# Portable robotic palletizer cell

**Who needs it**
- An integrator is equipping a packing hall where people stack cases by hand at two lines.
- Each line runs for part of the year, so one cell must serve both.

**What it is**
- A robot cell that takes cases from a conveyor and stacks them on two pallets, and that a forklift can move.

**The work**
- Cases: 500 × 240 × 197 mm, usually 13 kg, at most 22.7 kg.
- Pallets: 1,016 × 1,219 × 140 mm, set in and taken out at the front. Ten cases a layer, seven layers.
- Rate: 6 cases a minute, averaged over a pallet.
- Capacity at the tool flange: 50 kg, tool included. Flange to ISO 9409-1-100-6-M8, as the integrator may fit other tools.

**The site**
- The conveyor hands cases over at the rear, short end first, 505 mm above the floor.
- Floor space 3.7 m wide and 2.8 m deep, under a 3.0 m ceiling.
- 480 V three-phase, 30 A; compressed air at 6 bar.
- Indoors, dry, 5 to 40 °C.

**Moving it**
- Empty mass at most 1,700 kg.
- Forks 150 × 50 mm, 900 mm between centres, entering from the rear.
- From one line to the other, and stacking again, within one shift.

**Safety**
- ISO 10218-2 and ISO 13857. Nobody may reach the moving machine from any side.
- Restart only from outside.
- Loss of air or power must not drop a case.

**Supply**
- 40 cells a year.
- Structural spares for 15 years, from our own drawings.
- We cut, bend, weld, machine, paint and assemble. Outside suppliers cast, forge, mould, extrude, cut gears, print parts and make circuit boards.

The designer's answer:

## What the stack asks of the arm

Two columns of 500 mm and five rows of 240 mm, with 4 mm gaps, cover 1,004 × 1,216 mm of the pallet. Seven layers end at 140 + 7 × 197 = 1,519 mm. The worst case to place is the front outer one of the top layer. The heaviest case and 13 kg allowed for the gripper make 36 kg. The joints are still sized for 50 kg.

## Layout: one lane, two pallets, one arm

| Choice | Taken | Alternative, and why it loses |
|---|---|---|
| Machine | Six-axis arm | A gantry with a one-piece vertical beam: 1,182 mm of stroke above a flange at 1,919 mm makes 3.1 m, over the ceiling. A four-axis arm keeps its flange level, and over the cups' 282 mm a track at 3.5° falls 17 mm; a level track must be driven. |
| Lane | Central, under the arm's pedestal | Arm beside the lane: it moves 464 mm sideways, and the far pallet's outer case is then 2,024 mm out from the shoulder. The arm has 1,900. |
| Arm's height | 740 mm pedestal | On the 90 mm deck, the top case needs 2,242 mm. |
| Infeed | Gravity rollers at 3.5° | Driven rollers add a motor and its guarding for 2 m of track. |
| Guard | Welded to the base | A separate fence must be taken down, set up and checked again at every move. |

From shoulder to wrist the arm stretches 870 + √(1,016² + 170²) = 1,900 mm. The worst case takes 1,891. The pedestal could be only 21 mm lower. Nor is there much room beneath it: the infeed's tunnel passes 6 mm under the top plate.

## Base, pedestal and guard

The base is a weldment of box sections under a 10 mm deck. Two 200 × 80 × 5 mm tubes, 900 mm apart, take the forks. The pedestal is a separate weldment, so only a 580 mm top has to be faced and reamed, not a 3.2 m frame. Eight M16 hold it to tapped bars under the deck. Locators leave each pallet 3 mm a side.

Clear 5 mm polycarbonate closes the sides and rear, and a light curtain closes the front. Cases enter through a clear tunnel 870 mm long, against the 850 mm arm's reach in ISO 13857.

## The axes

The static needs use estimated masses: lower arm 103 kg, elbow with drives 51, forearm 35, wrist 12.

| Axis | Need | Rated / peak, N m | Drive |
|---|---|---|---|
| J1 turret | 50×2.05² + 12×2.02² + 35×1.55² + 51×1.02² + 103×0.59² = 430 kg m² to accelerate at full stretch | 1,960 / 4,900 | 30 N m motor, 131:1 |
| J2 shoulder | 9.81 × (50×1.90 + 12×1.87 + 35×1.4 + 51×0.87 + 103×0.44) = 2,510 N m | 3,130 / 7,000 | 30 N m, 129:1 |
| J3 elbow | 9.81 × (50×1.03 + 12×1.0 + 35×0.55 + 51×0.05) = 840 N m | 1,220 / 3,000 | 12 N m, 121:1 |
| J4 roll | 200 N m, gripper held level sideways | 260 / 650 | 4 N m, 82:1 |
| J5 bend | 9.81 × (13×0.375 + 22.7×0.67) = 200 N m | 300 / 750 | 4 N m, 101:1 |
| J6 flange | 22.7 × 9.81 × 0.075 = 17 N m, case off centre | 190 / 480 | 4 N m, 63:1 |

J1 reaches its 175°/s in 3.05 ÷ (1,960 ÷ 430) = 0.67 s. The shoulder brake holds 48 × 129 = 6,190 N m, more than twice the load.

Cycloidal reducers are bought with their own main bearings. Only J5 has a further bearing, on the side opposite its reducer. Three motor sizes serve six axes. The wrist motors sit at the elbow and not out on the forearm, so they add little to the load on J3. Two shafts, one inside the other, drive J5 and J6.

The outer shaft is steel in aluminium castings. Over 754 mm and 40 K the castings outgrow it by 10 × 10⁻⁶ × 754 × 40 = 0.30 mm. The bearing beside the mitre gears therefore locates it, and the bearings at the elbow end slide.

## Holding the case

Eight 60 mm cups at 0.6 bar of vacuum hold 8 × 2,827 mm² × 0.06 = 1,360 N, six times the heaviest case's weight. All eight stay on the case when it is gripped 75 mm off centre. Check valves hold the vacuum if air or power fails, but card leaks: how long the heaviest case stays on has to be measured, and a vacuum tank added if that is too short.

## Pieces at 40 a year

This volume pays for patterns and jigs, not for dies.

| Family | Material | Process, and what it asks |
|---|---|---|
| Frame, pedestal, stop rings | S235 | Sawn or plasma- and laser-cut, then welded or bolted; the pedestal's top is machined after welding |
| Foot | Cast iron | Sand cast; open below |
| Turret, lower arm | Ductile iron | Sand cast round cores; 1.5° draft; pads for machining |
| Elbow, forearm, wrist head and fork, hood | A356 in T6 | Sand cast; light, as they ride on the arm |
| Motor flanges, frames, shields; covers, side case, gripper | 6061 | Turned or milled from stock |
| Shafts | C45 | Turned or sawn, ground |
| Spur gears | 16MnCr5 | Hobbed, case-hardened, ground |
| Cabinet | DC01 | Laser-cut, rolled shoulders |
| Guard sheets; guides; tunnel | PC; HDPE; PET | Routed; routed; laser-cut and bent hot |
| Curtain channels | 6063 | Sawn from an extrusion |
| Motor caps, cable duct | PA12 | Powder-printed; the duct is in two pieces to fit the printer |
| Brake board | FR4 | Etched and assembled by a board maker |

Reducers, motor kits, brakes, encoders, bearings, mitre gears, rollers, vacuum parts and controls are bought.

## Cables through the joints

Eight lines rise through J1. They fill half of the 46 mm opening in its grommets. Six go on through the shoulder and the hollow lower arm, then hang in a free loop to the elbow. The tool's hose and cable run outside the forearm, with loops for a full turn of J4 and J6. The encoders, through a safety monitor, limit where the arm may go. Two contactors cut the drives and the brakes' supply.

## Building and servicing it

Weld and paint the frame, then bolt in the machined pedestal. Slide the infeed in from the rear and shim it to the legs. Build the motors, wrist and upper arm on benches. Lower the finished arm on to two dowels, bolt it down with four M20, then fit the gripper, guards and cables. An encoder cap comes off without disturbing its brake. Grease is changed through plugged ports, and a bent stop ring is renewed.

## Check against the brief

- **Seven layers on both pallets:** met at nominal sizes, with 9 mm of reach left. At the worst corner the gripper can rise only 21 mm before it must draw inward, so outer cases go down first. Taller pallets or cases use up those 21 mm: the buyer must give their tolerances, and the pedestal be raised if they need more.
- **Pallets from the front:** met, each bay's mouth is 1,185 mm wide for their 1,016.
- **6 cases a minute:** to be tested. The planned moves take 6.3 s, but the inner rear case of each layer is slower, and so are the front ones, near the light curtain.
- **50 kg at the flange:** within the rated torques, on estimated masses, with the load's centre up to 0.3 m from the flange. J4 sets that limit: 260 N m ÷ 490 N = 0.53 m from its axis, of which the wrist takes 0.175. Whether castings, shafts and screws last under it isn't shown; their strength and fatigue have to be worked out. **Flange standard:** met, six M8 on a 100 mm circle round a 63 mm pilot.
- **Floor space and height:** met, 3,313 × 2,478 mm of 3,700 × 2,800 over touch panel and air unit, and 2,668 mm of 3,000 over the stack light.
- **Mass:** estimated at under 1,600 kg of the 1,700 allowed, too close to count as met until a finished cell is weighed.
- **Forks:** they fit the 190 × 70 mm openings. The pockets are 806 mm long, so the balance must be tested with the arm drawn in. On pockets so short the base could slide or tip off the forks, so two eyes, welded to the spine tubes' rear ends, chain it to the truck. Either one can hold the heaviest cell allowed: 1,700 × 9.81 N ÷ (12 × 28 mm²) = 50 MPa, and S235 yields at 235.
- **Conveyor height, 480 V, air:** met; the track's rear end lies at 385 + 1,960 × sin 3.5° = 505 mm, and amplifier and regulator are for 480 V and 6 bar. Whether the cell stays within 30 A is to be tested.
- **5 to 40 °C, and a move within one shift:** to be tested.
- **Restart from outside; no dropped case:** provided for, to be tested.
- **ISO 10218-2 and ISO 13857:** missed, and the stop at the front is to be tested. The tunnel's mouth is 300 × 210 mm, and ISO 13857 gives its 850 mm only for openings up to 120 mm. The mouth therefore needs its own light curtain, muted only while a case fills it, and the risk assessment must confirm that this and the 870 mm are enough. The muting sensors must see a case before it reaches the mouth, over the buyer's conveyor, so their place has to be worked out with the buyer. The light curtain stands only about 240 mm ahead of the pallets. At a hand speed of 2 m/s that leaves at most 0.12 s to stop the arm, less the curtain's response and the depth a hand gets before it is seen, so the safety monitor slows it near the front; by how much is to be tested. If it still stops too late, the curtain must move forward into the 322 mm of floor left, and the strip behind it be closed at both ends and watched too.
- **Spares:** met for the structure, as frame and castings are our own designs; the patterns must be kept for the 15 years. Reducers and motor kits depend on their catalogues.

Weak spots, all of them open:
- The guard stands inside the arm's reach, and J1 has no hard stop, so both rely on the safety monitor. J1 must get a hard stop. At full speed and stretch the arm brings 430 × 3.05² ÷ 2 = 2,000 J, and the motor's rotor, 0.0053 kg m² at 131 times the speed, 0.0053 × 400² ÷ 2 = 420 J more. The stop has to take these 2,420 J, and what turret, J1 wheel and a motor still driving add, so what yields in it, and how the foot carries the blow, have to be worked out. The monitor's zones must leave the arm its stopping distance, still to be worked out, ahead of the guard.
- At the inner rear cases the elbow passes about 75 mm from the guard, at no more than 250 mm/s. That it stops within this gap must be proven, or the rear guard moved back.
- One curtain covers both stations, so changing either pallet stops the arm. The buyer must say whether the rate allows it; if not, each station needs a curtain and a monitored zone of its own.

To the buyer: the tunnel's curtain and the J1 stop with its zones are not in the model that follows. Both hold up its release, and so do three proofs: that the arm stops in time at the front, that its elbow stops short of the rear guard, and that its parts last under 50 kg.

design.py (build123d, millimetres) builds the pieces and their assembly, and ends with product, the parts list, where each made piece names the folder of its shop programs. Its other words: bodies: what moves as one, the first standing still; joins: how the copies of a body hold; joints: a tree, each at 0 in the pose drawn; couples: gears, screws, belts and cables; cables: drawn only; order: each copy with the way it comes from, and how far; show: about six seconds of the product at work; beside: lies by the product; yearly: how many are made in a year; spec: the ratings, loads, sizes and flows of such a product; drives: what moves each axis; tools: tool points with their payload; tolerances: datums, sizes and fits that matter, by piece. Part 1 of 6:

FILE: design.py
"""Portable palletizing cell: a six-axis 50 kg arm on a pedestal, between two pallets, in a welded guard frame."""

import math
from bisect import bisect
from collections import defaultdict
from functools import cache
from itertools import accumulate
from types import SimpleNamespace as Sizes

from build123d import *


# ---------------------------------------------------------------- the cell (x across, y from the front, z up)
CELL_W, CELL_D, CELL_H = 3200, 2286, 2380
TUBE, TUBE_WALL, TUBE_R = 60, 3, 6
BASE_H, DECK_T = 80, 10
DECK_Z = BASE_H + DECK_T
POCKET_W, POCKET_WALL, POCKET_X, POCKET_Y = 200, 5, 450, 1480  # fork pockets, entered from the rear
SPINE_X, SPINE_Y, NOSE_T = 120, -24, 6
BEAM_Y = 1930
SHOE_W, SHOE_L, SHOE_T = 135, 700, 8
POST_X = (CELL_W - TUBE) / 2
FRONT_Y, REAR_Y = TUBE / 2, CELL_D - TUBE / 2
LEFT_POST_Y, RIGHT_POST_Y, REAR_POST_X = 1310, 1040, -535
RAIL_Z = CELL_H - TUBE / 2
ARM_Y, PEDESTAL_H, PEDESTAL_W, PEDESTAL_T = 1820, 740, 580, 28
LEG, LEG_WALL, LEG_AT = 100, 6, 230
SOLE_W, SOLE_L, SOLE_T, SOLE_X = 150, 690, 20, 245  # the pedestal stands on two soles
NUT_BAR_W, SOLE_BOLT, SOLE_BOLT_X, SOLE_BOLT_Y = 80, 16, 285, (-310, -150, 150, 310)  # their bolts go into tapped bars under the deck
PANEL_T, PANEL_GAP, PANEL_HOLE = 5, 12, 7
PANEL_Z = BASE_H + PANEL_GAP
CLIP_W, CLIP_L, CLIP_T, CLIP_HOLE = 90, 48, 6, 32
CLIP_HEIGHTS, PANEL_SPLIT, JOINER_X = (490, 1060, 1660, 2160), 1220, 730
REAR_OUT = TUBE / 2 - TUBE_R - CLIP_T / 2  # behind the arm the sheets stand at the posts' outer edge, away from the elbow
TUNNEL_W, TUNNEL_H, TUNNEL_L, TUNNEL_T, TUNNEL_R = 300, 210, 870, 4, 8  # inside, over the rollers; longer than the 850 of ISO 13857 that an arm reaches
PORT_GAP = 8  # between the rear guard and the infeed with its tunnel
STAY_W, STAY_D, STAY_L, STAY_AT, STAY_SCREWS = 50, 30, 1200, ((300, DECK_Z), (900, BASE_H)), (60, 410, 760, 1090, 1170)  # they stiffen the rear guard
FLOOR_CLIPS = ((-260, DECK_Z), (20, DECK_Z), (520, DECK_Z), (1220, BASE_H))  # they hold its lower edge
FLOOR_PITCH, MAINS_X, MAINS_NOTCH = 300, -630, 28  # the other sheets' clips on the sills; the mains cable's way out
ANCHOR, ANCHOR_HOLE, ANCHOR_Y = (100, 100, 12), 18, (1640, 2100)  # the base is shimmed level and bolted down here, round the pedestal
CHAIN_EYE, CHAIN_HOLE, CHAIN_OUT = (130, 50, 12), 22, 44  # between the forks, for the chain to the truck; how far it stands out at the rear
CURTAIN, CURTAIN_WALL, CURTAIN_Z, CURTAIN_L = 80, 4, 45, 2125
CURTAIN_SCREWS, EYE_SCREWS = (-860, 0, 860), (-760, 760)
EYE_FLOAT = 10  # a light curtain's lower screw sets its height; the upper one floats in a hole so wide
LAMP_X, STACK_Y, STOP_Z, HMI_Z = 915, 1945, 1710, 1010
FEED_Y, FEED_Z, FEED_SLOPE, FEED_L, FEED_W = 370, 385, 3.5, 1960, 348
FEED_RAIL_H, FEED_RAIL_T, RAIL_TOP, FEED_LEG, FEED_LEG_Y, END_STOP, END_STOP_T = 90, 8, 4, 40, 450, (380, 116), 10
FEED_LEG_L, FEED_LEG_BOLTS, PEDESTAL_BOLTS, FEED_HOLE = 275, (320, 350), (418, 448), 10  # the rails are bolted to the legs at these heights, through wide holes
SHIM, END_STOP_SCREWS = (36, 56, LEG_AT - LEG / 2 - FEED_W / 2), (-30, -52, -74)  # shim packs take up what the welded legs stray
ROLLER_D, ROLLER_AXLE, ROLLER_PITCH, ROLLERS = 48, 12, 115, 16
GUIDE_W, GUIDE_T, GUIDE_PLAY, GUIDE_LEAD, GUIDE_SCREWS = FEED_W + 6, 15, 1.5, 200, (85, 430, 770, 1110, 1450, 1880)  # the guides centre the case
CABINET_X, CABINET_Y, CABINET_W, CABINET_H, CABINET_R = -1185, 1900, 630, 1270, 100
CABINET_D, CABINET_T, CABINET_PLATE = 350, 2, 4  # depth and sheet
PALLET_W, PALLET_L, PALLET_H, PALLET_X, PALLET_Y = 1016, 1219, 140, 850, 190  # GMA 48 x 40 inch pallet
PALLET_PLAY, LOCATOR_L, LOCATOR_LEAD, LOCATOR_STOP, LOCATOR_Z = 3, 60, 180, 70, 60  # a pallet's rear corners run into two locators
CASE_L, CASE_W, CASE_H, CASE_GAP, LAYERS = 500, 240, 197, 4, 7
GRIP_OFF = 75  # the cases nearest the arm are gripped so far toward their outer end

# ---------------------------------------------------------------- the arm (x forward, y to its left, z up)
SHOULDER_X, SHOULDER_Z, LOWER_ARM, ELBOW_Z, FOREARM, WRIST = 150, 565, 870, 170, 1016, 175
TURN, LEAN, PITCH = -41.5, 37.5, 56
DRAFT, STOCK, LEAD = 1.5, 4, 0.8
EDGE = 0.3  # on pieces too large to tumble, cut edges are broken so much before coating, by hand or on the mill
FIT, SLIP = 0.1, 0.04  # play of a pilot, and of a ground shaft in its bore
TIGHT, SHRUNK, SNUG, KEY_TIGHT = 0.03, 0.08, 0.01, 0.02  # interference of a large hub, of the cable pipe, of a bearing ring or dowel, of a key
J2_RANGE, J3_RANGE, OVERRUN = (-90, 135), (-205, 80), 2  # lower arm from upright, forearm from square to it; the hard stops lie so much further
J2_LUG, J3_LUG = Sizes(r=228, w=44, l=50, y=102), Sizes(r=135, w=36, l=30, y=167)  # on the lower arm, for the hard stops: radius, size, and where they end
STOP_PLATE_T, STOP_BOSS, MARK = 10, (17.5, 40, 36), (4, 3)  # the boss's bore, outside and length; a zero mark's diameter and depth
FOOT_L, FOOT_W, FOOT_H, FOOT_PLATE, FOOT_WALL, FOOT_BOLTS = 550, 535, 135, 30, 12, (480, 464)  # wall and bolt holes
J1_SEAT, FOOT_DECK, WINDOW, WINDOW_Z, PANEL_SCREWS = 127, 101, (230, 56), 74, (252, 50)
REAR_WALL, WINDOW_R = 24, 18  # the foot's wall carries the arm's tilt round the window's corners to the rear bolts
TURRET_Z, TURRET_ROOF, TURRET_PAD, TURRET_PARTING, J1_AZIMUTH = 235, 305, 332, 10, 235
TURRET_LUG = Sizes(x=205, z=250, t=42, h=130)
WING_POCKET = Sizes(x=(138, 186), y=(-66, 20), top=346, r=12)  # cored from the J1 gear case into the guard wing's root, a full wall inside its slanted rear face
CHEEK_R, J2_MOTOR_Y, J2_SEAT, J3_MOTOR_Y, J3_SEAT = 190, -10, 132, 92, 196
PIPE_D, PIPE_BORE, PIPE_Z, J1_GEAR_Z = 60, 52, 107, 272  # the cable pipe in J1
ARM_PARTING, ARM_WALL, ARM_EXIT, EYE_CAP = 216, 11, (106, 230, 745), 10
BRACKET_TURN, BRACKET_R, BRACKET_W, BRACKET_T, BRACKET_SCREWS = -20, 160, 76, 6, [(101, -20), (101, 20)]  # it takes the harness on the elbow
SHOULDER_HUB = Sizes(z=0, seat=J2_SEAT, floor=166, face=248, boss=140, rim=128, mouth=216, circle=234, hole=84, eye=110)
ELBOW_HUB = Sizes(z=LOWER_ARM, seat=J3_SEAT, floor=218, face=276, boss=98, rim=89, mouth=142, circle=160, hole=0, eye=70)
DUCT_AT, DUCT_KNEE, DUCT_POST, DUCT_SCREWS, DUCT_W, DUCT_H, DUCT_WALL = (-80, 135), 255, 335, (108, 36), 84, 70, 4
CASE_REAR, CASE_FLOOR, J4_SEAT, PLATE_T, SPACER = 82, 124, 196, 14, 50  # inside the elbow
PLATE_R, PLATE_W, PLATE_H, HOOD_REAR, HOOD_TOP = 98, 304, 94, -158, 104
PLATE_SCREWS = [(side * 34, up * 83) for side in (-1, 1) for up in (-1, 1)]
HOOD_SCREWS, HOOD_VENT = [(-62, 116), (0, 118), (62, 116)], (16, 194)  # the vent's diameter, and how far back it lies
HEAD_REAR, HEAD_FLANGE, HEAD_R, HEAD_HALF, HEAD_LEFT, HEAD_BORE, NECK = -160, 14, 54, 52, 47, 62, 72
HEAD_SCREWS = [(53 * math.cos(math.radians(a)), side * 53 * math.sin(math.radians(a))) for side in (-1, 1) for a in (60, 90, 120)]
FORK_GAP, FORK_R, CROSS_X, BOSS_D, BOSS_Y, CROSS_SEAT = 56, 92, 84, 40, 68, 35
SIDE_FLOOR, SIDE_TOP, SIDE_GEAR, SIDE_R, SIDE_END, SIDE_LID, SIDE_LID_R = 74, 93, 77, 78, 115, 12, 4
SIDE_COLLAR, SIDE_COLLAR_D = 48, 104  # it holds the seal
SIDE_BOLTS, SIDE_SCREWS = [(86, -33), (86, 33), (104, -47), (104, 47)], [(-36, -46), (-36, 46), (30, -58), (30, 58)]
TOOL_T, TOOL_D, TOOL_CIRCLE, TOOL_PILOT, TOOL_PILOT_L, TOOL_DOWEL = 12, 125, 100, 63, 6, 8  # ISO 9409-1-100-6-M8
TUBE_SHAFT, TUBE_SHAFT_BORE, CORE_SHAFT = 25, 15, 12  # the J5 and J6 shafts in the forearm
GRIP_TOP, GRIP_TOP_T, GRIP_CHEEK, GRIP_CHEEK_T, GRIP_PLATE, GRIP_PLATE_T = (170, 130, 4), 16, 200, 12, (340, 190, 16), 20
STEM_D, STEM_L, STEM_BORE, STEM_THREAD, CUP_D, CUP_H, CUP_PITCH = 30, 120, 8.5, (10, 16), 60, 44, (94, 150)
GRIP_L = GRIP_TOP_T + GRIP_CHEEK + GRIP_PLATE_T + STEM_L + CUP_H

# Motors: three frame sizes, shaft toward +z from the mounting face; wire and cable: diameters, for cores of 4, 1.5 and 0.75 mm2
LARGE = Sizes(name="Large", size=174, af=174, corner=230, circle=200, bolt=12, pilot=114, flange=22, frame=148, tie=6, ties=169, shaft=28, reach=58, key=(8, 7, 45), end_thread=(10, 22),
              bearing="6206", seal=47, stator=150, gap=96, stack=90, winding=15, brake=110, brake_l=38, brake_screw=5, cap=140, torque=30, holds=48, rpm=4200, amps=42, wire=3.8, cable=16, grams=(8200, 4200, 2400))
MEDIUM = Sizes(name="Medium", size=130, af=128, corner=165, circle=145, bolt=8, pilot=110, flange=18, frame=122, tie=5, ties=123, shaft=22, reach=48, key=(6, 6, 36), end_thread=(8, 19),
               bearing="6205", seal=40, stator=108, gap=68, stack=70, winding=12, brake=86, brake_l=33, brake_screw=4, cap=110, torque=12, holds=20, rpm=4200, amps=22, wire=2.8, cable=12, grams=(3300, 1500, 1250))
SMALL = Sizes(name="Small", size=90, af=86, corner=116, circle=100, bolt=6, pilot=70, flange=14, frame=94, tie=4, ties=82, shaft=14, reach=46, key=(5, 5, 36), end_thread=(5, 12.5),
              bearing="6003", seal=28, stator=72, gap=46, stack=48, winding=9, brake=56, brake_l=24, brake_screw=3, cap=72, torque=4, holds=5, rpm=5000, amps=9, wire=2.2, cable=9, grams=(950, 430, 380))
SPIGOT, SEAL_W, ENCODER_D, ENCODER_L, ENCODER_SHAFT, ENCODER_CIRCLE, CAP_WALL, CAP_FOOT = 4, 7, 44, 16, 10, 34, 3, 5
TERMINAL_ROOM, SOCKET_FLANGE, SOCKET_HOLES, SOCKET_BORE, SOCKET_COLLAR, MOTOR_EARTH = 20, (35, 35, 3), 28, 16, 4, 4
TIE_ANGLES = (22.5, 157.5, 202.5, 337.5)
END_WASHERS = {"Large": (11, 40, 5), "Small": (5.5, 18, 2)}  # bore, outside, thickness: a screw in the shaft's end, set with thread locker, clamps the keyed pinion to its shoulder
BEARINGS = {"6000": (10, 26, 8), "6003": (17, 35, 10), "6005": (25, 47, 12), "6205": (25, 52, 15), "6206": (30, 62, 16), "6810": (50, 65, 7), "6901": (12, 24, 6), "6908": (40, 62, 12)}

# Cycloidal reducers, +z from the output face; case and out: bolt circle, thread, count; pin: diameter and length of the one dowel that clocks the output; catalogue sizes
R1 = Sizes(name="J1", od=356, body=310, carrier=262, length=118, flange=(78, 108), case=(333, 12, 12), out=(210, 12, 12), pin=None, through=False, spigot=0, hub=90, bore=66, stub=(12, 173), ratio=33.86, rated=1960, kg=55)
R2 = Sizes(name="J2", od=325, body=284, carrier=245, length=112, flange=(24, 52), case=(304, 12, 12), out=(190, 12, 12), pin=None, through=False, spigot=0, hub=48, bore=0, stub=(12, 134), ratio=129, rated=3130, kg=44)
R3 = Sizes(name="J3", od=221, body=186, carrier=160, length=80, flange=(28, 48), case=(204, 8, 12), out=(120, 10, 12), pin=(10, 30), through=False, spigot=0, hub=38, bore=0, stub=(10, 97), ratio=121, rated=1220, kg=14)
R4 = Sizes(name="J4", od=222, body=188, carrier=160, length=66, flange=(20, 41), case=(205, 8, 8), out=(118, 10, 6), pin=None, through=True, spigot=70, hub=45, bore=30, stub=(4, 91), ratio=32.54, rated=490, kg=12)
R5 = Sizes(name="J5", od=159, body=128, carrier=104, length=62, flange=(40, 54), case=(144, 6, 8), out=(82, 8, 6), pin=(8, 20), through=True, spigot=HEAD_BORE, hub=25, bore=0, stub=(-28, 58), ratio=40, rated=410, kg=6)
R6 = Sizes(name="J6", od=133, body=106, carrier=94, length=52, flange=(14, 27), case=(120, 6, 8), out=(78, 6, 6), pin=(6, 16), through=False, spigot=0, hub=12, bore=0, stub=(6, 66), ratio=63, rated=245, kg=3.6)
J1_INLET = (0, 72)  # the grease hole through the J1 reducer's fixed carrier, and its port in the foot
FLANGE_SPIGOT, FLANGE_SPIGOT_L = 40, 3  # it centres the tool flange in the J6 reducer

# Gears: module 2, the small mitres 1.5, 20 degrees; keys after DIN 6885 (width, height, length)
MODULE, BACKLASH = 2, 0.12
J1_WHEEL = Sizes(teeth=98, width=26, hub=0, hub_d=0, bore=R1.hub, key=(10, 8, 22))
J1_PINION = Sizes(teeth=26, width=28, hub=28, hub_d=42, bore=LARGE.shaft, key=LARGE.key)
J4_WHEEL = Sizes(teeth=76, width=16, hub=0, hub_d=0, bore=R4.hub, key=(6, 6, 14))
J5_WHEEL = Sizes(teeth=76, width=16, hub=13, hub_d=54, bore=TUBE_SHAFT, key=(5, 5, 12))
J4_PINION = Sizes(teeth=30, width=18, hub=32, hub_d=28, bore=SMALL.shaft, key=SMALL.key)
J5_PINION = Sizes(teeth=30, width=18, hub=12, hub_d=28, bore=SMALL.shaft, key=SMALL.key)
SIDE_WHEEL = Sizes(teeth=21, width=14, hub=0, hub_d=0, bore=CORE_SHAFT, key=(4, 4, 10))
IDLER = Sizes(teeth=21, width=14, hub=0, hub_d=0, bore=BEARINGS["6000"][1], key=None)
LARGE_MITRE = Sizes(module=2, teeth=26, face=9, hub_d=36, back=42, bore=TUBE_SHAFT, key=J5_WHEEL.key, key_z=35)
SMALL_MITRE = Sizes(module=1.5, teeth=22, face=6, hub_d=22, back=26, bore=CORE_SHAFT, key=SIDE_WHEEL.key, key_z=20)
J1_CENTRES = MODULE * (J1_WHEEL.teeth + J1_PINION.teeth) / 2
WRIST_CENTRES = MODULE * (J4_WHEEL.teeth + J4_PINION.teeth) / 2
IDLER_LIP, PULLER_CIRCLE = (22, 3), 70
BOLT_WINDOW, WHEEL_ROOM = 17, 162  # the forearm's bolts go in through the J4 wheel, and the elbow goes on over it
PINION_L, WASHER_ROOM = SMALL.reach - SPIGOT, 20  # a wrist pinion's bore ends 1 beyond its shaft, under the end washer
WHEEL_BEARING, COUPLING_ROOM = "6810", 43  # the J5 wheel's hub reaches over the coupling to a bearing in the motor plate
# Bore, outside, width. The washers at both ends of the tube shaft and the two rings behind the mitres are picked in steps of 0.05 to set backlash and end play
THRUST_WASHER, DISTANCE_RING, CROSS_RING = (12.2, 24, 1.5), (25.1, 32, 4), (12.1, 15, CROSS_SEAT - SMALL_MITRE.back)
SHAFT_BUSH, TUBE_SEAL, SIDE_SEAL = (CORE_SHAFT, TUBE_SHAFT_BORE, 16), (TUBE_SHAFT, 42, SEAL_W), (45, 62, SEAL_W)
# The wrist head's bearing alone locates the tube shaft, beside the mitres; the outer rings in the forearm's root and the motor plate slide as the castings warm
ROOT_BEARING, HEAD_BEARING, TUBE_BEARING_W = 8, -58, BEARINGS["6005"][2]  # their rear faces, from the forearm's root and from the wrist centre
FLOAT_FIT, FLOAT_ROOM, SEAL_GAP = 0.02, 2, 3  # play of an outer ring that slides, its room ahead, and the room for a circlip between bearing and seal
# Circlips as they sit; groove: its width; eyes: where the pliers' holes lie. Their taper is left off
CIRCLIP = Sizes(bore=11.5, outside=15, t=1, groove=1.1, eyes=(7.2, 2.4), eye=1.7, lug=3.6, gap=1)  # DIN 471 12 x 1, behind the core shaft's rear washer
TUBE_CLIP = Sizes(bore=23.9, outside=29.9, t=1.2, groove=1.3, eyes=(13.6, 3.3), eye=2, lug=4, gap=2)  # DIN 471 25 x 1.2, a shoulder for each inner ring on the tube shaft
HEAD_CLIP = Sizes(bore=40.7, outside=49.5, t=1.75, groove=1.85, eyes=(19, 9.5), eye=2.5, lug=6, gap=12)  # DIN 472 47 x 1.75, ahead of the outer ring in the wrist head
END_PLAY = 0.05  # of the core shaft, and of that outer ring, under their circlips
RETAINER, RETAINER_CIRCLE = (21, 45, 2), 32
J4_GEAR_X, J5_GEAR_X, CORE_SHAFT_END, TUBE_SHAFT_END = 106, 86, 13, SMALL_MITRE.back + THRUST_WASHER[2] + FIT
COUPLING_X, COUPLING_L, COUPLING_D = 42, 40, 40

# ISO metric screws: pitch, clearance hole, counterbore
THREAD = {3: (0.5, 3.4, 6.5), 4: (0.7, 4.5, 8), 5: (0.8, 5.5, 10), 6: (1, 6.6, 11), 8: (1.25, 9, 15), 10: (1.5, 11, 18), 12: (1.75, 13.5, 20), 16: (2, 17.5, 26), 20: (2.5, 22, 33)}
WIDE_WASHER = {4: (4.3, 12, 1), 5: (5.3, 15, 1.2), 6: (6.4, 18, 1.6)}  # ISO 7093: bore, outside, thickness
RIVET_NUT = {5: (7, 13, 5), 6: (9, 16, 7)}  # hole, length, length ahead of the thread
GREASE_PLUG, EARTH_STUD, STUD_FLANGE, LUG_T, LUG_END = (6, 8), (6, 12), (13, 1.5), 1, {4: (14, 0, 2.6), 6: (22, 0, 3)}
PLATE_DOWEL, FOOT_DOWEL, DOWEL_SLIP = (6, 20), (12, 30), 0.02  # ISO 2338: diameter, length; play in the piece that comes off
LOW = (Align.CENTER, Align.CENTER, Align.MIN)
CUT = Mode.SUBTRACT


# ================================================================ features that many pieces share
def at(origin, z=(0, 0, 1), x=None):
    """A place whose z points along z."""
    return Plane(origin, x_dir=x or ((1, 0, 0) if abs(z[0]) < 0.9 else (0, 1, 0)), z_dir=z).location


def polar(r, angle):
    return r * math.cos(math.radians(angle)), r * math.sin(math.radians(angle))


def circle(d, count, start=0.0):
    return [Pos(*polar(d / 2, start + 360 * k / count)) for k in range(count)]


def grid(dx, dy):
    return [Pos(i * dx / 2, j * dy / 2) for i in (-1, 1) for j in (-1, 1)]


def spots(points):
    return [Pos(*p) for p in points]


def on(place, pattern):
    return [place * p for p in pattern]


def rod(d, z0, z1, place=Pos()):
    return place * Solid.make_cylinder(d / 2, abs(z1 - z0), Plane((0, 0, min(z0, z1))))


def cone(d0, d1, z0, z1, place=Pos()):
    return place * Solid.make_cone(d0 / 2, d1 / 2, abs(z1 - z0), Plane((0, 0, z0), z_dir=(0, 0, z1 - z0)))


def block(x0, x1, y0, y1, z0, z1, r=0):
    solid = Solid.make_box(x1 - x0, y1 - y0, z1 - z0, Plane((x0, y0, z0)))
    return solid.fillet(r, solid.edges()) if r else solid


def half_section(outer, inner=(), start=0.0, edge=0.5):
    """Corners (r, z) of a turned piece. outer, inner: (diameter, z at which it ends); outside corners are chamfered."""
    def steps(rows):
        return [(d / 2, z) for (d, end), begin in zip(rows, [start, *(z for _, z in rows)]) for z in (begin, end)]
    ring, out = steps(outer) + steps(inner or [(0, outer[-1][1])])[::-1], []
    for before, p, after in zip(ring[-1:] + ring, ring, ring[1:] + ring):
        a, b = Vector(*before) - Vector(*p), Vector(*after) - Vector(*p)
        if p[0] and b.cross(a).Z > 0:
            c = min(edge, 0.4 * a.length, 0.4 * b.length)
            out += [(p[0] + c * v.X / v.length, p[1] + c * v.Y / v.length) for v in (a, b)]
        else:
            out.append(p)
    return out


def profile(corners):
    return Face(Wire.make_polygon([(r, 0, z) for r, z in corners]))


def seat(place, face, *steps, over=14):
    """A machined seat: a spot face of that diameter at the place, then bores (diameter, depth), the first with a lead-in."""
    return Sizes(place=place, face=face, steps=steps, over=over)


def cut_seats(*seats):
    for s in seats:
        corners, top = [(0, s.over), (s.face / 2, s.over), (s.face / 2, 0)], 0
        for k, (d, depth) in enumerate(s.steps):
            corners += [(d / 2 + LEAD, 0), (d / 2, -LEAD)] if k == 0 else [(d / 2, -top)]
            corners.append((d / 2, -depth))
            top = depth
        add(s.place * Solid.revolve(profile(corners + [(0, -top)]), 360, Axis.Z), mode=CUT)


def drill(places, d, depth, over=0):
    add([rod(d, over, -depth, p) for p in places], mode=CUT)


def tap(places, m, depth, through=False):
    """Tapped holes; a blind one is drilled two pitches deeper than its thread."""
    pitch = THREAD[m][0]
    drill(places, m, depth)
    if not through:
        drill(places, round(m - pitch + 0.01, 1), depth + 2 * pitch)


def pointed(places, d, depth, over=0):
    """Blind holes that end in the drill's point."""
    drill(places, d, depth, over)
    add([cone(d, 0, -depth, -depth - 0.3 * d, p) for p in places], mode=CUT)


def ream(places, d, depth):
    """Blind reamed holes; the drill goes a little deeper."""
    drill(places, d, depth)
    drill(places, round(d - 0.2, 1), depth + 1)


def counterbore(places, m, depth):
    drill(places, THREAD[m][1], depth)
    drill(places, THREAD[m][2], m + 0.5)


def break_edges(piece):
    """All edges of both faces of a plate, or of both ends of a sawn length."""
    levels = piece.edges().group_by(Axis.Z)
    chamfer(levels[0] + levels[-1], EDGE)


def grease_ports(places, depth):
    """Inlets and outlets, tapped for their plugs or unions."""
    tap(places, GREASE_PLUG[0], GREASE_PLUG[1] + 6)
    drill(places, GREASE_PLUG[0] - THREAD[GREASE_PLUG[0]][0], depth)


def zero_marks(*places):
    """An axis stands at zero when the marks on its two links are in line."""
    pointed(places, *MARK, over=MARK[1])


def hub_bore(d):
    """The bore of a keyed hub. Warmed to 120 C it slides up to its stop, so that no bearing takes a pressing force."""
    return round(gear_seat(d) - min(TIGHT, d // 10 / 100), 2)


def gear_seat(d):
    return d + SNUG


def shrunk_on(d):
    """The bore of a hub that carries torque by its fit alone."""
    return d - max(TIGHT, round(0.0015 * d, 2))


def housing(number):
    return BEARINGS[number][1] - SNUG


def floating(number):
    """The seat of an outer ring that slides: near G6, and greased."""
    return BEARINGS[number][1] + FLOAT_FIT


def journal(number):
    return BEARINGS[number][0] + SNUG


def key_depth(key):
    return round(0.6 * key[1], 1)


def key_place(d, key, z):
    """A key's place in its shaft, on the +x side."""
    return at((d / 2 - key_depth(key), 0, z), (1, 0, 0), (0, 0, 1))


def cut_keyseat(d, key, z):
    with BuildSketch(key_place(d, key, z)) as slot:
        SlotOverall(key[2], key[0] - KEY_TIGHT)
    extrude(slot.sketch, key[1], mode=CUT)


def keyway_top(d, key):
    return d / 2 - key_depth(key) + key[1] + 0.2


def cut_keyway(d, key, z0, z1):
    add(block(0, keyway_top(d, key), -key[0] / 2, key[0] / 2, z0, z1), mode=CUT)


def slab(outline, height, edge, draft=DRAFT):
    """A cast pad: the outline raised along its normal with draft, its top edge rounded."""
    solid = Solid.extrude_taper(outline, outline.normal_at() * height, draft)
    return solid.fillet(edge, solid.faces().sort_by(Axis(outline.center(), outline.normal_at()))[-1].edges())


def gables(x0, x1, mid, reach, plane=Plane.XY):
    """What lies between two end faces that lean in from the parting at mid by the draft."""
    lean = reach * math.tan(math.radians(1.1))
    corners = [(x0, mid), (x0 + lean, mid - reach), (x1 - lean, mid - reach), (x1, mid), (x1 - lean, mid + reach), (x0 + lean, mid + reach)]
    return plane.location * Solid.extrude(Face(Wire.make_polygon([(x, -400, z) for x, z in corners])), (0, 800, 0))


def oblong(w, h, r, place=Pos()):
    face = Face.make_rect(w, h)
    return place * face.fillet_2d(r, face.vertices())


# ================================================================ sculpted bodies, lofted through rows
def section(x, y0, y1, z0, z1, n, mid, slope):
    """The outline across X at x: y0 to y1 wide at height mid, z0 to z1 high; n says how full it is above and below."""
    y, half, edges = (y0 + y1) / 2, (y1 - y0) / 2, []
    for high, power in zip((z1 - mid, z0 - mid), n):
        lean = min(slope * abs(high), 0.6 * half)
        turns = [k * math.pi / 400 for k in range(401)]
        rise = [abs(math.sin(t)) ** (2 / power) if 0 < k < 400 else 0 for k, t in enumerate(turns)]
        fine = [Vector(x, y + (half - lean * r) * math.copysign(abs(math.cos(t)) ** (2 / power), math.cos(t)), mid + high * r) for t, r in zip(turns, rise)]
        run = [0, *accumulate((b - a).length for a, b in zip(fine, fine[1:]))]
        marks = [(bisect(run, s := run[-1] * k / 12) - 1, s) for k in range(1, 12)]
        points = [fine[0], *(fine[i] + (fine[i + 1] - fine[i]) * ((s - run[i]) / (run[i + 1] - run[i])) for i, s in marks), fine[-1]]
        ways = [Vector(0, -lean, way * high).normalized() * (run[-1] / 12) for way in (1, -1)]
        edges.append(Edge.make_spline(points, ways, parameters=list(range(13)), scale=False))
    return Wire(edges)


def barrel_end(row, depth):
    """Rows that close an end as a barrel about z."""
    x, y0, y1, z0, z1, n, mid = row
    y, out = (y0 + y1) / 2, []
    for f in (0.12, 0.2, 0.3, 0.4, 0.5, 0.6, 0.7, 0.8, 0.87, 0.93, 0.97, 0.99, 1):
        fz = 1 - (1 - f) ** 4 * 1.3
        out.append((x + depth * (1 - math.sqrt(1 - f * f)), y + (y0 - y) * f, y + (y1 - y) * f, mid + (z0 - mid) * fz, mid + (z1 - mid) * fz, n, mid))
    return out


def even(rows):
    """Rows at even steps, on curves that pass through the given ones and never overshoot them."""
    flat = [(*r[:5], *(r[5] if isinstance(r[5], tuple) else (r[5], r[5])), r[6]) for r in rows]
    steps = [math.hypot(b[0] - a[0], max(abs(v - u) for u, v in zip(a[1:5], b[1:5]))) for a, b in zip(flat, flat[1:])]
    rates = [[(v - u) / h for u, v in zip(a, b)] for a, b, h in zip(flat, flat[1:], steps)]
    slopes = [rates[0], *([2 * p * q / (p + q) if p * q > 0 else 0 for p, q in zip(a, b)] for a, b in zip(rates, rates[1:])), rates[-1]]
    out, count = [], min(max(round(sum(steps) / 15), 12), 40)
    for i in range(count):
        s, k = i * sum(steps) / (count - 1), 0
        while k < len(steps) - 1 and s > steps[k]:
            s, k = s - steps[k], k + 1
        t, h = s / steps[k], steps[k]
        r = [(1 + 2 * t) * (1 - t) ** 2 * a + t * (1 - t) ** 2 * h * p + t * t * (3 - 2 * t) * b + t * t * (t - 1) * h * q for a, b, p, q in zip(flat[k], flat[k + 1], slopes[k], slopes[k + 1])]
        out.append((*r[:5], (r[5], r[6]), r[7]))
    return out


def body(rows, mid=0, wall=0.0, ends=(0, 0), plane=Plane.XY):
    """A smooth solid along X through rows (x, y0, y1, z0, z1, n), with draft from the parting at z = mid.
    ends: radii of barrels that close it; with wall, the room inside."""
    rows = [(r[0], *(r[i] + wall * (1 if i % 2 else -1) for i in range(1, 5)), r[5], mid) for r in rows]
    for way, radius in zip((1, -1), ends):
        if radius:
            first, *rest = rows[::way]
            rows = (barrel_end((first[0] + way * wall, *first[1:]), way * (radius - wall)) + rest)[::way]
    rows = even(rows)
    near = [(rows[max(k - 1, 0)], rows[min(k + 1, len(rows) - 1)]) for k in range(len(rows))]
    steep = [min(math.hypot(1, max(abs(b[1] - a[1]), abs(b[2] - a[2])) / (b[0] - a[0])), 4) for a, b in near]
    return Solid.make_loft([plane * section(*r, math.tan(math.radians(DRAFT)) * s) for r, s in zip(rows, steep)])


# ================================================================ the arm's castings
UPRIGHT = Plane((0, 0, 0), x_dir=(0, 0, 1), z_dir=(0, 1, 0))  # rows run up z; a row gives z, x0, x1, y0, y1
LEFT, RIGHT, AHEAD, BACK, UP, DOWN = (0, 1, 0), (0, -1, 0), (1, 0, 0), (-1, 0, 0), (0, 0, 1), (0, 0, -1)


def case_bolts(r):
    return circle(r.case[0], r.case[2], 180 / r.case[2])


def out_bolts(r):
    return circle(r.out[0], r.out[2], 180 / r.out[2])


def out_pin(r):
    return Pos(r.out[0] / 2, 0)


def motor_bolts(m):
    return circle(m.circle, 4, 45)


def pilot_depth(r):
    return r.length - r.flange[1] + 2


# ---- foot: an eight-sided box, open below, on a plate with four corner feet
FOOT_SEATS = [seat(Pos(0, 0, FOOT_H), 322, (R1.carrier + FIT, FOOT_H - J1_SEAT), (PIPE_D - SHRUNK, FOOT_H - PIPE_Z), (PIPE_BORE, FOOT_H - FOOT_DECK + 6)),
              *(seat(Pos(0, 0, FOOT_PLATE) * p, 38, over=6) for p in grid(*FOOT_BOLTS))]
FOOT_UNDER = seat(at((0, 0, FOOT_DECK), DOWN), R1.out[0] + 50, over=8)
FOOT_PORT = at((*J1_INLET, FOOT_DECK), DOWN)  # new grease rises from here through the reducer, and drives the old out at the turret's plugs
FOOT_PANEL = at((8 - FOOT_L / 2, 0, WINDOW_Z), BACK, LEFT)
FOOT_DOWELS = spots([(-240, -196), (240, 196)])
PANEL_RECESS, PANEL_WINDOW = oblong(WINDOW[0] + 46, WINDOW[1] + 20, 10, FOOT_PANEL), oblong(*WINDOW, WINDOW_R, FOOT_PANEL)


def foot_outline(inset, z, rear=0):
    """Eight sides, so far inside the plate's edge; the rear one may lie further in."""
    face = Face.make_rect(FOOT_L - 2 * inset, FOOT_W - 2 * inset)
    face = face.chamfer_2d(106 - 0.6 * inset, 106 - 0.6 * inset, face.vertices())
    if rear:
        face = face.split(Plane.YZ.offset(inset + rear - FOOT_L / 2))
    return Pos(0, 0, z) * face.fillet_2d(60 - inset, face.vertices())


@cache
def foot_skin():
    with BuildPart() as foot:
        add(slab(oblong(FOOT_L, FOOT_W, 36, Pos(0, 0, -STOCK)), FOOT_PLATE + 2 + STOCK, 4))
        add(slab(foot_outline(3, -STOCK), FOOT_H - 8 + STOCK, 16))
        add(cone(440, 312, FOOT_H - 12, FOOT_H + STOCK))
    return foot.part


@cache
def foot_room():
    outline = foot_outline(3 + FOOT_WALL, -STOCK, REAR_WALL - FOOT_WALL)
    with BuildPart() as room:
        add([slab(outline, FOOT_H - 8 - FOOT_WALL + STOCK, 8), slab(-outline, 30, 3)])
        add(cone(330, R1.out[0] + 20, FOOT_H - 16, FOOT_DECK - STOCK), mode=CUT)
    return room.part


def make_foot():
    with BuildPart() as foot:
        add(foot_skin())
        add(foot_room(), mode=CUT)
        split(bisect_by=Plane.XY)
        cut_seats(*FOOT_SEATS, FOOT_UNDER)
        drill(on(Pos(0, 0, FOOT_PLATE), grid(*FOOT_BOLTS)), THREAD[20][1], FOOT_PLATE)
        drill(on(Pos(0, 0, J1_SEAT), out_bolts(R1)), THREAD[R1.out[1]][1], J1_SEAT - FOOT_DECK)
        grease_ports([FOOT_PORT], J1_SEAT - FOOT_DECK)
        extrude(PANEL_RECESS, 8, mode=CUT)
        extrude(PANEL_WINDOW, -REAR_WALL, mode=CUT)
        tap(on(FOOT_PANEL, grid(*PANEL_SCREWS)), 5, 10)
        pointed([p * Rot(180, 0, 0) for p in FOOT_DOWELS], FOOT_DOWEL[0] + FIT, FOOT_DOWEL[1] / 2 + 2)
        zero_marks(Pos(226, 0, FOOT_H - 8))
    return foot.part


# ---- turret: the J1 gear case, the shoulder cheek, and a guard wing in front of the J2 motor
TURRET_ROWS = [(224, -184, 184, -184, 184, 2.1), (250, -204, 204, -204, 204, 2.1), (285, -222, 222, -220, 215, 2.2), (314, -232, 228, -228, 219, 2.3), (332, -229, 225, -225, 216, 2.3), (345, -218, 214, -215, 207, 2.3)]
J1_MOTOR = Pos(*polar(J1_CENTRES, J1_AZIMUTH), TURRET_PAD) * Rot(0, 0, J1_AZIMUTH) * Rot(180, 0, 0)
J2_MOTOR = at((SHOULDER_X, J2_MOTOR_Y, SHOULDER_Z), LEFT, DOWN)
J2_FACE = at((SHOULDER_X, J2_SEAT - R2.flange[1], SHOULDER_Z), LEFT)
TURRET_UNDER = at((0, 0, TURRET_Z), DOWN)
DUCT = Pos(*DUCT_AT, TURRET_PAD)
J2_STOP = J2_FACE * Pos(*polar(J2_LUG.r, J2_RANGE[1] + OVERRUN - 90 + math.degrees(math.asin((J2_LUG.w + STOP_BOSS[1]) / 2 / J2_LUG.r))))
TURRET_SEATS = Sizes(
    under=seat(TURRET_UNDER, R1.od + 6, (R1.body + FIT, pilot_depth(R1)), (R1.body - 3, TURRET_ROOF - TURRET_Z), (75, TURRET_ROOF - TURRET_Z + 8), (PIPE_D + 4, 110)),
    j1_motor=seat(J1_MOTOR * Rot(180, 0, 0), LARGE.pilot + 10, (LARGE.pilot + FIT, 10)),
    j2=seat(J2_FACE, 2 * CHEEK_R + 4, (R2.body + FIT, pilot_depth(R2))),
    j2_stop=seat(J2_STOP, STOP_BOSS[1] + 4, over=8),
    j2_motor=seat(J2_MOTOR * Rot(180, 0, 0), LARGE.pilot + 10, (LARGE.pilot + FIT, 34)))
J1_PAD = oblong(300, LARGE.size + 38, 42, J1_MOTOR * Rot(180, 0, 0) * Pos(148 - LARGE.size / 2, 0))
J2_PAD = oblong(LARGE.size + 5, LARGE.size + 5, 17, J2_MOTOR * Rot(180, 0, 0))
J1_PORTS = on(J1_MOTOR * Rot(180, 0, 0), spots((0, side * (LARGE.size / 2 + 10)) for side in (-1, 1)))
J2_PORTS = [at((SHOULDER_X + x, J2_MOTOR_Y - STOCK, SHOULDER_Z + z), RIGHT) for x, z in (polar(115, 90), polar(115, 180))]
DUCT_PAD = oblong(DUCT_SCREWS[0] + 52, 240, 42, DUCT * Pos(0, 73))


@cache
def turret_room():
    # The gear case's room and the hollow under the shoulder, as cored
    roof = TURRET_ROOF - STOCK
    with BuildSketch(Plane.XZ.offset(-60)) as hollow:
        Polygon((85, roof - 10), (190, roof - 10), (205, 322), (270, 348), (290, 440), (30, 440), align=None)
        with Locations((SHOULDER_X, SHOULDER_Z)):
            Circle(R2.case[0] / 2 + 10, mode=CUT)
        fillet(hollow.vertices(), 6)
    with BuildPart() as room:
        add([rod(R1.body - 10, TURRET_Z - 40, roof), cone(376, 404, roof - 31, roof), block(*WING_POCKET.x, *WING_POCKET.y, roof - 20, WING_POCKET.top, WING_POCKET.r), rod(LARGE.pilot - 8, 8, 50, J1_MOTOR)])
        extrude(hollow.sketch, 52, dir=RIGHT)
    return room.part


@cache
def turret_skin():
    side = Plane((0, TURRET_PARTING, 0), x_dir=AHEAD, z_dir=RIGHT)
    with BuildSketch(side) as cheek:
        with Locations((SHOULDER_X, SHOULDER_Z)):
            Circle(CHEEK_R)
        Polygon((64, 300), (215, 300), (290, 330), (333, 520), (-20, 484), align=None)
    outline = cheek.sketch.face()
    with BuildPart() as turret:
        add(body(TURRET_ROWS, TURRET_PARTING, plane=UPRIGHT) & gables(TURRET_Z - 8, TURRET_PAD + 8, TURRET_PARTING, 260, UPRIGHT))
        add(slab(outline, TURRET_PARTING - J2_MOTOR_Y + STOCK, 12))
        add(slab(-outline, J2_SEAT - R2.flange[1] - TURRET_PARTING + STOCK, 10))
        add(cone(R2.body - 6, R2.body - 14, STOCK + 1, STOCK - pilot_depth(R2), J2_FACE), mode=CUT)
        # The wing and its rib start inside the cheek's outline, so that the pattern draws
        loft([oblong(34, 368, 12, at((270, 0, 518), RIGHT)), oblong(30, 250, 12, at((270, -84, 462), RIGHT)), oblong(25, 48, 11, at((270, -208, 366), RIGHT))])
        loft([oblong(184, 52, 12, at((190, 0, 350), RIGHT)), oblong(110, 42, 11, at((224, -204, 350), RIGHT))])
        lug = oblong(TURRET_LUG.t, TURRET_LUG.h, 10, at((TURRET_LUG.x, TURRET_PARTING, TURRET_LUG.z), LEFT))
        add([slab(lug, 45, 8), slab(-lug, 65, 8)])
    return turret.part


def make_turret():
    with BuildPart() as turret:
        add(turret_skin())
        add(turret_room(), mode=CUT)
        cut_seats(*vars(TURRET_SEATS).values())
        for pad in (J1_PAD, J2_PAD, DUCT_PAD):
            extrude(pad, 12, mode=CUT)
        tap(on(TURRET_UNDER, case_bolts(R1)), R1.case[1], 24)
        tap(on(J2_FACE, case_bolts(R2)), R2.case[1], 26)
        tap(on(J1_MOTOR * Rot(180, 0, 0), motor_bolts(LARGE)), LARGE.bolt, 17)
        tap(on(J2_MOTOR * Rot(180, 0, 0), motor_bolts(LARGE)), LARGE.bolt, 17)
        tap(on(DUCT, grid(*DUCT_SCREWS)), 6, 13)
        tap([J2_STOP], 16, 24, through=True)
        grease_ports(J1_PORTS + J2_PORTS, 34)
        zero_marks(at((226, 0, 205), AHEAD), Pos(SHOULDER_X, 62, SHOULDER_Z + CHEEK_R - 1))
    return turret.part


# ---- lower arm: hollow from hub to hub; it leans outward toward the elbow
ARM_ROWS = [(-150, -150, 150, 134, 243, (4, 5)), (10, -150, 150, 134, 243, (4, 5)), (130, -132, 130, 138, 252, 4), (270, -112, 110, 148, 270, 3.6), (440, -100, 98, 162, 282, 3.4),
            (620, -96, 94, 178, 282, 3.4), (770, -103, 102, 192, 274, 3.8), (860, -108, 108, 195, 270, 4), (LOWER_ARM + 108, -108, 108, 195, 270, 4)]
ARM_ENDS = (150, 108)
HUBS = ((SHOULDER_HUB, R2), (ELBOW_HUB, R3))
ARM_INSIDE = [seat(at((0, hub.seat - 6, hub.z), RIGHT), 2 * hub.boss + 4, (r.carrier + FIT, 6), over=6) for hub, r in HUBS]
ARM_OUTSIDE = [seat(at((0, hub.face, hub.z), LEFT), 2 * hub.rim + 4, (hub.mouth, 26), (hub.mouth - 4, hub.face - hub.floor), over=12) for hub, r in HUBS]
ARM_PORT, PORT_PAD = at(ARM_EXIT, AHEAD), (-24, 50)  # the cable port, and its pad's faces from the parting
ARM_LUGS = ((J2_LUG, J2_LUG.r, 156), (J3_LUG, LOWER_ARM - J3_LUG.r, 198))  # each with its height on the arm, and its root in the wall


@cache
def lower_arm_skin():
    with BuildPart() as arm:
        add(body(ARM_ROWS, ARM_PARTING, ends=ARM_ENDS, plane=UPRIGHT))
        for hub, _ in HUBS:
            axis = at((0, 0, hub.z), LEFT)
            add(cone(2 * hub.boss, 2 * hub.boss - 6, ARM_PARTING - 6, hub.seat - 6 - STOCK, axis))
            add(cone(2 * hub.rim + 3, 2 * hub.rim - 1, ARM_PARTING + 6, hub.face + STOCK, axis))
        pad = oblong(40, PIPE_D + 16, 10, at((ARM_EXIT[0] - 20, ARM_PARTING, ARM_EXIT[2]), LEFT))
        add([slab(pad, PORT_PAD[1], 6), slab(-pad, -PORT_PAD[0], 6)])
        for lug, z, root in ARM_LUGS:
            add(slab(oblong(lug.w + 2, lug.l, 6, at((0, root, z), RIGHT)), root - lug.y, 3))
    return arm.part


@cache
def lower_arm_room():
    with BuildPart() as room:
        add(body(ARM_ROWS, ARM_PARTING, ARM_WALL, ARM_ENDS, UPRIGHT))
        for hub, _ in HUBS:
            axis = at((0, 0, hub.z), LEFT)
            add([rod(2 * hub.boss + 30, 100, hub.floor + 3, axis), rod(2 * hub.rim, hub.face - 15, hub.face + 40, axis)], mode=CUT)
            add(rod(hub.mouth - 8, hub.floor + 3, hub.face + 40, axis))
        add(rod(PIPE_BORE, -40, 36, ARM_PORT))
    return room.part


def make_lower_arm():
    with BuildPart() as arm:
        add(lower_arm_skin())
        add(lower_arm_room(), mode=CUT)
        cut_seats(*ARM_INSIDE, *ARM_OUTSIDE)
        for hub, r in HUBS:
            drill(on(at((0, hub.floor, hub.z), LEFT), out_bolts(r)), THREAD[r.out[1]][1], hub.floor - hub.seat)
            drill([at((0, hub.floor, hub.z), LEFT)], hub.eye, hub.floor - hub.seat)
            tap(on(at((0, hub.face, hub.z), LEFT), circle(hub.circle, 6)), 5, 9)
        drill([at((0, ELBOW_HUB.floor, LOWER_ARM), LEFT) * out_pin(R3)], R3.pin[0] + FIT, ELBOW_HUB.floor - ELBOW_HUB.seat)  # the pilot centres, the dowel only clocks, the bolts carry the torque
        zero_marks(*(at((0, lug.y, z), RIGHT) for lug, z, _ in ARM_LUGS))
    return arm.part


# ---- elbow: the wrist drives' gear case, and the cheek that carries J3
J4_FACE = at((J4_SEAT - R4.flange[1], 0, ELBOW_Z), AHEAD, LEFT)
CASE_BACK = at((CASE_REAR, 0, ELBOW_Z), BACK, LEFT)
J3_FACE = at((0, J3_SEAT - R3.flange[1], 0), LEFT)
J3_MOTOR = at((0, J3_MOTOR_Y, 0), LEFT, DOWN)
ELBOW_PARTING, ELBOW_R, ELBOW_Y = CASE_REAR - STOCK, 116, (86, 154)
ELBOW_ROWS = [(ELBOW_PARTING, 326, 286, 112), (112, 320, 280, 112), (140, 300, 266, 114), (J4_FACE.position.X + STOCK, 262, 244, 116)]  # x, width, height, corner
ELBOW_SEATS = Sizes(
    j4=seat(J4_FACE, 300, (R4.body + FIT, pilot_depth(R4) + 1), (WHEEL_ROOM, 36)),
    gears=[seat(CASE_BACK * Pos(y, 0), d + 2, (d, depth), over=1) for y, d, depth in ((0, WHEEL_ROOM, 24), *((side * WRIST_CENTRES, 72, CASE_FLOOR - CASE_REAR) for side in (-1, 1)))],
    j3=seat(J3_FACE, R3.od + 6, (R3.body + FIT, pilot_depth(R3)), over=20),
    j3_motor=seat(J3_MOTOR * Rot(180, 0, 0), MEDIUM.pilot + 10, (MEDIUM.pilot + FIT, 26), over=8))
J3_PAD = oblong(MEDIUM.size + 5, MEDIUM.size + 5, 17, J3_MOTOR * Rot(180, 0, 0))
J3_PORTS = [at((x, ELBOW_Y[0], z), RIGHT) for x, z in (polar(80, 180), polar(80, 270))]

BRACKET = at((0, J3_MOTOR_Y, 0), RIGHT, DOWN) * Rot(0, 0, BRACKET_TURN)
BRACKET_PAD = oblong(60, BRACKET_W + 10, 10, BRACKET * Pos(118, 0))
WRIST_MOTORS, PLATE_DOWELS = spots([(WRIST_CENTRES, 0), (-WRIST_CENTRES, 0), (0, 0)]), circle(180, 2, 90)
WING_BOLTS = [p for motor in WRIST_MOTORS for p in on(motor, motor_bolts(SMALL)) if abs(p.position.X) > WRIST_CENTRES]  # these motor bolts clamp the plate's wings too
ELBOW_CLEAR = [(-170, -292), (ELBOW_Y[0] - 1, -292), (ELBOW_Y[0] - 1, ELBOW_R + 3 - ELBOW_Z), (170, ELBOW_R + 3 - ELBOW_Z), (170, 150), (-170, 150)]  # what is faced at the rear: y, z


@cache
def elbow_skin():
    with BuildSketch(Plane.XZ.offset(-ELBOW_Y[1])) as cheek:
        with BuildLine():
            Polyline(polar(ELBOW_R, 91.5), (ELBOW_PARTING, ELBOW_R + 2), (138, ELBOW_R), (134, 20), (100, -92), (ELBOW_PARTING, -ELBOW_R - 2), polar(ELBOW_R, -91.5))
            ThreePointArc(polar(ELBOW_R, -91.5), (-ELBOW_R, 0), polar(ELBOW_R, 91.5))
        make_face()
    middle, half = sum(ELBOW_Y) / 2, (ELBOW_Y[1] - ELBOW_Y[0]) / 2
    with BuildPart() as elbow:
        extrude(cheek.sketch, 2 * half, dir=RIGHT)
        add(gables(middle - half, middle + half, ELBOW_PARTING, 220, Plane((0, 0, 0), x_dir=LEFT, z_dir=AHEAD)), mode=Mode.INTERSECT)
        loft([oblong(w, h, r, at((x, 0, ELBOW_Z), AHEAD, LEFT)) for x, w, h, r in ELBOW_ROWS])
        guard = [(-70, 60), (-30, -40), (40, -ELBOW_R), (ELBOW_Y[0] + 14, -ELBOW_R), (ELBOW_Y[0] + 14, 60)]
        add(slab(Face(Wire.make_polygon([(ELBOW_PARTING, y, z) for y, z in guard])), 21, 8))
        add(cone(R4.body - 6, R4.body - 12, STOCK + 1, STOCK - pilot_depth(R4), J4_FACE), mode=CUT)
    return elbow.part


@cache
def elbow_room():
    # The gear case's room and the J3 reducer's, as cored
    with BuildPart() as room:
        add([block(100, 120, 96, 128, 10, ELBOW_Z, 9), slab(oblong(280, 240, 96, at((102, 0, ELBOW_Z), AHEAD, LEFT)), 20, 8)])
        for y, d, depth in ((0, 154, CASE_FLOOR - CASE_REAR - 10), *((side * WRIST_CENTRES, 64, CASE_FLOOR - CASE_REAR - STOCK) for side in (-1, 1))):
            add([cone(d, d - 4, STOCK, z, CASE_BACK * Pos(y, 0)) for z in (-depth, STOCK + 30)])
    return [room.part, rod(R3.body - 8, STOCK - pilot_depth(R3), 50, J3_FACE) + rod(MEDIUM.pilot - 8, -50, 40, J3_MOTOR)]


def make_elbow():
    with BuildPart() as elbow:
        add(elbow_skin())
        add(elbow_room(), mode=CUT)
        extrude(Face(Wire.make_polygon([(CASE_REAR, y, ELBOW_Z + z) for y, z in ELBOW_CLEAR])), STOCK + 1, dir=BACK, mode=CUT)
        cut_seats(ELBOW_SEATS.j4, *ELBOW_SEATS.gears, ELBOW_SEATS.j3, ELBOW_SEATS.j3_motor)
        for pad in (J3_PAD, BRACKET_PAD):
            extrude(pad, 8, mode=CUT)
        tap(on(J4_FACE, case_bolts(R4)), R4.case[1], 17)
        tap(on(J3_FACE, case_bolts(R3)), R3.case[1], 18)
        tap(on(J3_MOTOR * Rot(180, 0, 0), motor_bolts(MEDIUM)), MEDIUM.bolt, 15)
        tap(on(CASE_BACK, spots(PLATE_SCREWS) + WING_BOLTS), 6, 14)
        ream(on(CASE_BACK, PLATE_DOWELS), PLATE_DOWEL[0] - SNUG, PLATE_DOWEL[1] / 2)
        tap(on(BRACKET, spots(BRACKET_SCREWS)), 6, 12)
        tap(on(Pos(CASE_REAR, 0, ELBOW_Z) * at((0, 0, 0), BACK, RIGHT), spots(HOOD_SCREWS)), 5, 13)
        grease_ports(J3_PORTS, 30)
        zero_marks(at((0, 136, -ELBOW_R), DOWN), J4_FACE * Pos(0, R4.od / 2 + 5))
    return elbow.part


# ---- forearm: a tapered tube from the J4 reducer to the wrist head (x from the reducer's output face)
HEAD_PILOT = 60
FOREARM_L = FOREARM + HEAD_REAR - J4_SEAT
FOREARM_ROWS = [(x, -w, w, -h, h, n) for x, w, h, n in ((-8, 84, 84, 2), (40, 85, 85, 2), (110, 80, 80, 2.15), (300, 73, 72, 2.3), (500, 67, 66, 2.25), (600, 63, 63, 2.05), (FOREARM_L + 8, 63, 63, 2))]
FOREARM_ROOM = [(x, -r, r, -r, r, 2.1) for x, r in ((36, 24), (56, 58), (88, 71), (130, 69), (300, 62), (500, 56), (590, 52), (FOREARM_L - 28, 36), (FOREARM_L - 20, 26))]
FOREARM_ROOT, FOREARM_TIP = at((0, 0, 0), BACK, LEFT), at((FOREARM_L, 0, 0), AHEAD, LEFT)
SADDLES = [at((x, -y, 0), RIGHT, UP) for x, y in ((520, 64.5), (600, 61))]  # for the tool's hose; far forward, so that it has the forearm's length to wind on
SADDLE_SEATS = [seat(p, 28, over=6) for p in SADDLES]
ROOT_CLIP_X = ROOT_BEARING + TUBE_BEARING_W
ROOT_SEAL = ROOT_CLIP_X + SEAL_GAP + SEAL_W
FOREARM_SEATS = [seat(FOREARM_ROOT, 176, (R4.spigot + FIT, 6), (floating("6005"), ROOT_CLIP_X + FLOAT_ROOM), (TUBE_SEAL[1], ROOT_SEAL)), seat(FOREARM_TIP, 132, (HEAD_PILOT + FIT, 8))]


@cache
def forearm_skin():
    return body(FOREARM_ROWS) & gables(-5, FOREARM_L + 5, 0, 100)


@cache
def forearm_room():
    return body(FOREARM_ROOM) + rod(TUBE_SEAL[1] - 6, -45, FOREARM_L + 45, at((0, 0, 0), AHEAD))


def make_forearm():
    with BuildPart() as forearm:
        add(forearm_skin())
        add(forearm_room(), mode=CUT)
        cut_seats(*FOREARM_SEATS, *SADDLE_SEATS)
        tap(on(FOREARM_ROOT, out_bolts(R4)), R4.out[1], 22)
        tap(SADDLES, 6, 14, through=True)
        tap(on(FOREARM_TIP, spots(HEAD_SCREWS)), 8, 19)
        zero_marks(Pos(14, 0, R4.carrier / 2 + 4.5))
    return forearm.part


# ---- wrist head: the mitre gears' housing at the end of the forearm (origin: the wrist centre)
HEAD_BACK, HEAD_FRONT = at((HEAD_REAR, 0, 0), BACK, LEFT), at((HEAD_R, 0, 0), AHEAD, LEFT)
HEAD_RIGHT, BOSS_TOP = at((0, -HEAD_HALF, 0), RIGHT), at((0, BOSS_Y, 0), LEFT)
CROSS_BORE = (housing("6901"), BOSS_Y - CROSS_SEAT)
HEAD_ROWS = [(x, -w, w, -NECK / 2, NECK / 2, 3.2) for x, w in ((HEAD_REAR + 6, 50), (-100, 47), (-60, 46), (-20, 46))]
HEAD_CLIP_X, HEAD_SEAL = HEAD_BEARING + TUBE_BEARING_W + END_PLAY, HEAD_BEARING - SEAL_GAP - SEAL_W
HEAD_GROOVE = at((HEAD_CLIP_X + HEAD_CLIP.t, 0, 0), AHEAD)  # the flank that the circlip bears on
HEAD_SEATS = Sizes(
    front=seat(HEAD_FRONT, HEAD_BORE + 6, (HEAD_BORE, HEAD_R + 33), (housing("6005"), HEAD_R - HEAD_BEARING), (TUBE_SEAL[1], HEAD_R - HEAD_SEAL), over=1),
    right=seat(HEAD_RIGHT, 2 * HEAD_R + 4, (HEAD_BORE + FIT, HEAD_HALF), over=8),
    left=seat(BOSS_TOP, 60, CROSS_BORE, (20, 46)))
HEAD_SPIGOT, HEAD_PORTS = 5, [at((0, 0, side * HEAD_R), (0, 0, side)) for side in (-1, 1)]
